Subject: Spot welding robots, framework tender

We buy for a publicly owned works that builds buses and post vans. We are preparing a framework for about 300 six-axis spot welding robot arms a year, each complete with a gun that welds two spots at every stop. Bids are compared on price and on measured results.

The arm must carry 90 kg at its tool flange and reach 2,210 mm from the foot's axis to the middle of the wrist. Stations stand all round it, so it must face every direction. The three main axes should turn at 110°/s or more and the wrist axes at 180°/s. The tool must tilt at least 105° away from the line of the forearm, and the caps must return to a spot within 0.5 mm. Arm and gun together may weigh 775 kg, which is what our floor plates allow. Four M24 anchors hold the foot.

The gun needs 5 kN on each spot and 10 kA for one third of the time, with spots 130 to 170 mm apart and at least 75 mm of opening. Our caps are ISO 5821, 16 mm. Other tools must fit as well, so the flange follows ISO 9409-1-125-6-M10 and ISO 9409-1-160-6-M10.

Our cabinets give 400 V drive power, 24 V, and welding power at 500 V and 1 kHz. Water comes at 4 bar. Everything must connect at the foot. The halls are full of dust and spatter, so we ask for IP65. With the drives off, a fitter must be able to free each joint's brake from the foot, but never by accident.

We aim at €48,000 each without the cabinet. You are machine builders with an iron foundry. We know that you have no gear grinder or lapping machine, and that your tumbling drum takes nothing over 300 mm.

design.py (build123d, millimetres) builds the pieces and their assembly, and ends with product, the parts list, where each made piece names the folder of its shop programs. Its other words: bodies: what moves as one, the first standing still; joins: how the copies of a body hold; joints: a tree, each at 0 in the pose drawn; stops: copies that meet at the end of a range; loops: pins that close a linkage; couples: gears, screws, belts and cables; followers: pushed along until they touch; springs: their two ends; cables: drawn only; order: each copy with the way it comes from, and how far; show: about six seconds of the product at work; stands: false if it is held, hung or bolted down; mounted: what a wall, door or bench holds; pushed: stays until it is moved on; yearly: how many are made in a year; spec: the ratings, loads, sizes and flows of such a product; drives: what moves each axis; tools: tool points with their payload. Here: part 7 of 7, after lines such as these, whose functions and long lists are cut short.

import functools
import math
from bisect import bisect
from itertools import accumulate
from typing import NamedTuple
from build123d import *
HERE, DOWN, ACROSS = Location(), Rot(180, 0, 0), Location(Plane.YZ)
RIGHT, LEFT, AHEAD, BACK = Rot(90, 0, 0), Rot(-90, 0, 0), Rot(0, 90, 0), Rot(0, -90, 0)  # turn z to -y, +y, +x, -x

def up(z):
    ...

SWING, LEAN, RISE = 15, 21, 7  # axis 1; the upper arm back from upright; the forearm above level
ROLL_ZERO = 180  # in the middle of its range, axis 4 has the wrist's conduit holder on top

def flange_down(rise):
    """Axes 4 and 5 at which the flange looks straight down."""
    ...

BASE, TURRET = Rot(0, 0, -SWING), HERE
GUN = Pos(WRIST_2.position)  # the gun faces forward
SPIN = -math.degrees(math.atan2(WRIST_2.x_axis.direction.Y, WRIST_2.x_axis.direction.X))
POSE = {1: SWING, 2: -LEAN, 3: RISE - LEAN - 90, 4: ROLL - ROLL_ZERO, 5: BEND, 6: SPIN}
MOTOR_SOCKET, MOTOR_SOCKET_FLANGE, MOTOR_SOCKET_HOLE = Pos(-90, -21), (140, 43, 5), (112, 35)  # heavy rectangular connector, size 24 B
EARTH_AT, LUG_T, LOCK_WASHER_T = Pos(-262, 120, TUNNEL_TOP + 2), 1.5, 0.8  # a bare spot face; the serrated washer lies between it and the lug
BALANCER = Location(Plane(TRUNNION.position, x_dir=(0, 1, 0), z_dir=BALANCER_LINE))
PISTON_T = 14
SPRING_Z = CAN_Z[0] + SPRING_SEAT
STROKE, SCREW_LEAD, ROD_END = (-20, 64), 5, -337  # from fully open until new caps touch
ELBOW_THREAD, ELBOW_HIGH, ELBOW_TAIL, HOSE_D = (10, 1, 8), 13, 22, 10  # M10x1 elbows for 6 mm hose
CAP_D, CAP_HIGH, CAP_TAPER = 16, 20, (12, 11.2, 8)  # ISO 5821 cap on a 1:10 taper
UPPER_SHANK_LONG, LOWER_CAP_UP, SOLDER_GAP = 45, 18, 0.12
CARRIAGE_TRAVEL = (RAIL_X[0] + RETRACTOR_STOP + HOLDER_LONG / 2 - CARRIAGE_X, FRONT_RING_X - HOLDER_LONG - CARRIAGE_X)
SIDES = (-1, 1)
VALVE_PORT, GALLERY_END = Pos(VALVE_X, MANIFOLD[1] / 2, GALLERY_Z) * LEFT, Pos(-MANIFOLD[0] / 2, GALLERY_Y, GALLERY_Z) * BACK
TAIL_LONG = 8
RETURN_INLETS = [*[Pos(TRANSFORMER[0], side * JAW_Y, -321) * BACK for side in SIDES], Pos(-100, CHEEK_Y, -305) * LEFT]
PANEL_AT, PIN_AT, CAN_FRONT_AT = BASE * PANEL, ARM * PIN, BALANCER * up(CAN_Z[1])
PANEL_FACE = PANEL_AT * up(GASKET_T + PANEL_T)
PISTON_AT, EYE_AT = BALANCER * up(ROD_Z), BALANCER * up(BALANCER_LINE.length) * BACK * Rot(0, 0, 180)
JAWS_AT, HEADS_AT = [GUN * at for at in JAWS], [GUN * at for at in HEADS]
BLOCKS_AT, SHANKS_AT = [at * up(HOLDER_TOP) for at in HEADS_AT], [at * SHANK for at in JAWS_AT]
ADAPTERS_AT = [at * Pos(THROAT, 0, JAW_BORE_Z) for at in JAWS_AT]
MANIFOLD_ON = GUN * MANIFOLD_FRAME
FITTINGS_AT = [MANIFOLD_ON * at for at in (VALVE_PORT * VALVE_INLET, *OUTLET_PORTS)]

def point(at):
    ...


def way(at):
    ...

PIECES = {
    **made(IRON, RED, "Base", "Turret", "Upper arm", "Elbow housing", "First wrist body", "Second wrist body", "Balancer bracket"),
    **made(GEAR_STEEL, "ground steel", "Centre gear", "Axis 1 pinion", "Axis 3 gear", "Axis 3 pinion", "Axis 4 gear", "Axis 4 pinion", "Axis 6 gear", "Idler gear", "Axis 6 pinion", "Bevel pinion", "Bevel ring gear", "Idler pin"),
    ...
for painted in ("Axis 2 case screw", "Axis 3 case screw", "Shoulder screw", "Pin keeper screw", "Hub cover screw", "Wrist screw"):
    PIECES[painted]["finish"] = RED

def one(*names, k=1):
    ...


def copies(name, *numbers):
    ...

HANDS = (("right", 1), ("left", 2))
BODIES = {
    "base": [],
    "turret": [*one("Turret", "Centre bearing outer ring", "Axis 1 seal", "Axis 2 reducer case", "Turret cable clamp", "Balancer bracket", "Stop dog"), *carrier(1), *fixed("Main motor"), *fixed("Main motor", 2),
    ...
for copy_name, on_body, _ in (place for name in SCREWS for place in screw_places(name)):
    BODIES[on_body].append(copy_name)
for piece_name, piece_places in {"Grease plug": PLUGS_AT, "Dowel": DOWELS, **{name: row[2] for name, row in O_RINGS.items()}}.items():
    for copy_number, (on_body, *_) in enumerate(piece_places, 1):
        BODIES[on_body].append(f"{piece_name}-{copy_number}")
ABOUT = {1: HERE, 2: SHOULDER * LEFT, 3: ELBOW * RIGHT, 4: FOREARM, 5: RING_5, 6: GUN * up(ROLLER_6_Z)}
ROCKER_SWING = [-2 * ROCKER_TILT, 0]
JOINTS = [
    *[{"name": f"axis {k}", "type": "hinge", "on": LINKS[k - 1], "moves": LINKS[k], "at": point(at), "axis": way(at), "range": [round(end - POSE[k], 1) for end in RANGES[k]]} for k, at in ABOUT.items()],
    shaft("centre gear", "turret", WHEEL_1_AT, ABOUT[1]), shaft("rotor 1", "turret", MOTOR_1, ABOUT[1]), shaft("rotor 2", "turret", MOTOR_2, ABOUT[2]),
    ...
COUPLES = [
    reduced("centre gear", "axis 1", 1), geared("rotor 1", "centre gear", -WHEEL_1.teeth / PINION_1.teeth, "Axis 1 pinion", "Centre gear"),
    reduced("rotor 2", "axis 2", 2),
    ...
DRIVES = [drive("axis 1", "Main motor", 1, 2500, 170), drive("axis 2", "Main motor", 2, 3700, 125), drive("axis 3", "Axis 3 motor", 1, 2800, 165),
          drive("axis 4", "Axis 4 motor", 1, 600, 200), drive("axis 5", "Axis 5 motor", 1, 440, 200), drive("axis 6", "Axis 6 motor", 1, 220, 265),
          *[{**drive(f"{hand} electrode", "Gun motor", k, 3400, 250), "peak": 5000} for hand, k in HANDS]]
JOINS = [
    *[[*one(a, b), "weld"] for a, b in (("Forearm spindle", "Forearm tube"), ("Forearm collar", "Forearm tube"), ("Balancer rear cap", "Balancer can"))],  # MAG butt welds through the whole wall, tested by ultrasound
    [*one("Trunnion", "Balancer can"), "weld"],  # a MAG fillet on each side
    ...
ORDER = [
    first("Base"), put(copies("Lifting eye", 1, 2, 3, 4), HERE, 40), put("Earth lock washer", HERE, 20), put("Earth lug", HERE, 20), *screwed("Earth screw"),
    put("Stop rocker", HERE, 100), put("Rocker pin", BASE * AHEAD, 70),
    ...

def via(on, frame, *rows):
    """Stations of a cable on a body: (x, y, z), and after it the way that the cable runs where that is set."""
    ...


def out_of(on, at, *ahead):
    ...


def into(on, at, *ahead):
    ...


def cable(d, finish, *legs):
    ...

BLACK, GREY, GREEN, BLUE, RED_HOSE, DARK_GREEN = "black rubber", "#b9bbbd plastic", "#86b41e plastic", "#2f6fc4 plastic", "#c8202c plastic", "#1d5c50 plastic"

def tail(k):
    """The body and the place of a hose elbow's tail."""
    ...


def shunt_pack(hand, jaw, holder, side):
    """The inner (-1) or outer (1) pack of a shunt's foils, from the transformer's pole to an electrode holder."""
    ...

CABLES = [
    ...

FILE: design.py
    cable(HOSE_D, BLACK, out_of(*tail(1)), via("gun", GUN, (45, -36, -545, -1, 0, 0), (9, 0, -545, 0, 1, 0), (45, 36, -540, 1, 0, 0)), into(*tail(2))),
    cable(HOSE_D, BLACK, out_of(*tail(3)), via("gun", GUN, (76, 114, -546, -1, 0.2, 0), (30, 134, -480, 0, 0, 1), (-10, 140, -370), (-64, 140, -308, -1, 0, 0.2)), into("gun", GUN * RETURN_INLETS[2], TAIL_LONG)),
    # the shunts, 12 x 40
    *[shunt_pack(hand, jaw, at, side) for (hand, _), jaw, at in zip(HANDS, JAWS_AT, BLOCKS_AT) for side in SIDES],
    # the earth strap from the base's stud to the motors' socket
    cable(5, "green and yellow plastic", out_of("base", BASE * EARTH_AT * up(LOCK_WASHER_T + 3.6) * LEFT, 20), via("base", BASE, (-274, 186, 138), (-300, 210, 100), (-316, 184, 50)), into("base", PANEL_FACE * MOTOR_SOCKET * Pos(-MOTOR_SOCKET_HOLE[0] / 2 - 3.5, 0, 20) * BACK)),
]



def to_spot(swing, lean, rise, spin, seconds, tilt=0):
    roll, bend = flange_down(rise)
    aims = {1: swing, 2: lean, 3: rise + lean - 90, 4: roll - ROLL_ZERO + tilt, 5: bend + tilt, 6: spin}
    return {"move": {f"axis {k}": round(aim - POSE[k], 1) for k, aim in aims.items()}, "seconds": seconds}


# The transformer has current for one spot, so the electrodes close and weld in turn
WELD = [{"move": {"right electrode": right, "left electrode": left}, "seconds": 0.3} for right, left in ((STROKE[1], 0), (0, STROKE[1]), (0, 0))]
SHOW = [to_spot(-15, 12, -4, 20, 1.1), *WELD, to_spot(40, 22, -8, 110, 1.1), *WELD, to_spot(20, 0, -16, 60, 1, tilt=40), *WELD, to_spot(SWING, -LEAN, RISE, SPIN, 1)]

product = {
    "name": "Six-axis spot welding robot, 90 kg, 2,210 mm, with twin C gun",
    "yearly": 300,
    "pieces": PIECES,
    "bodies": BODIES,
    "joins": JOINS,
    "joints": JOINTS,
    "couples": COUPLES,
    "loops": [{"between": ["balancer rod", "upper arm"], "at": point(PIN_AT), "axis": way(ABOUT[2])}],
    "followers": [{"joint": "stop rocker", "between": one("Stop rocker", "Stop dog"), "pushed": True}],

    "springs": [{"copy": copy, "from": ["balancer can", point(BALANCER * up(SPRING_Z))], "to": ["balancer rod", point(PISTON_AT * up(-PISTON_T))]} for copy in one("Balancer spring", "Inner spring")],
    "stops": [stop for hand, k in HANDS for stop in ({"joint": f"{hand} electrode", "at": STROKE[0], "between": one("Cylinder rod", "Cylinder body", k=k)},
                                                     {"joint": f"{hand} electrode", "at": STROKE[1], "between": copies("Electrode cap", k, k + 2)})]
             + [{"joint": "carriage", "at": end, "between": one("Retractor carriage", "Retractor guide")} for end in CARRIAGE_TRAVEL]
             + [{"joint": "stop rocker", "at": end, "between": one("Stop rocker", "Base")} for end in ROCKER_SWING],
    "drives": DRIVES,
    "tools": [{"on": "Tool flange-1", "at": point(GUN), "payload_kg": 90}],
    # The cabinet, with a drive for each motor, the two-channel stop circuit and the welding inverter, stands apart; its leads end at the panel.
    # Motor socket, 400 V from the drives: motors 1 and 2 (20 A, 48 A peak; 4 mm2) on its 70 A contacts, 3 (16, 38) on those for 40 A, and 4 (4, 10), 5 (3, 7) and 6 (2.5, 6) on those for 16 A, with earth.
    # Signal socket, 24 V 5 A: the six brakes (0.3 to 0.8 A each) through the brake release board, the encoders' bus with the thermistors,
    #   and the converter on that board, whose 5 V 2 A feeds all eight encoders (1.3 A);
    #   the 3.6 V battery keeps the encoders' count, by the board's J4 and a pair of cores in each encoder lead, which meet at this socket.
    #   A stop button cuts the drives and opens the brakes' relay contacts; the board's suppressors quench the coils at 40 V, and the springs apply the brakes.
    #   The buttons' 24 V comes through the key switch, so a button frees its brake only while the key is held over with the other hand.
    # Gun socket, 400 V 7 A and 24 V 2 A: both gun motors with their brakes and encoders; through the signal box, the water valve with its flow switch and the transformer's thermal switch.
    # Welding socket, 500 V 1 kHz, 180 A in pulses: the welding transformer. Its 9 V, 10 kA reach one pair of caps at a time, by the bus bars and arms, and by the shunts and holders.
    #   At a duty of one third that is 104 A rms, in single cores of 25 mm2; the third core earths the gun. The cabinet holds the fuses of the 400 V and 500 V leads, the board that of the 24 V.
    # All run unbroken from the panel through axis 1, and those for the arm through the lower conduit. Each motor has one lead for power and brake, and one for its encoder.
    "cables": CABLES,
    "order": ORDER,
    "show": SHOW,
    "stands": False,
    "mounted": ["Base-1"],
    "spec": {"grams": 685000 + 90000, "ip": 65, "volts": 400,
             "loads": [{"on": f"Electrode cap-{k + 2}", "newtons": 5000, "way": way(DOWN), "at": point(ADAPTERS_AT[k - 1] * up(LOWER_CAP_UP + CAP_HIGH))} for _, k in HANDS],
             "flows": [*[{"of": "water", "bar": 4, "in": point(MANIFOLD_ON * VALVE_PORT), "out": point(at * up(20)), "bore": 5} for at in FITTINGS_AT[1:]],
                       *[{"of": "water", "bar": 4, "in": point(tail(k)[1] * up(-3)), "out": point(tail(k + 1)[1] * up(-3))} for k in (0, 2, 4, 6)]]},
}
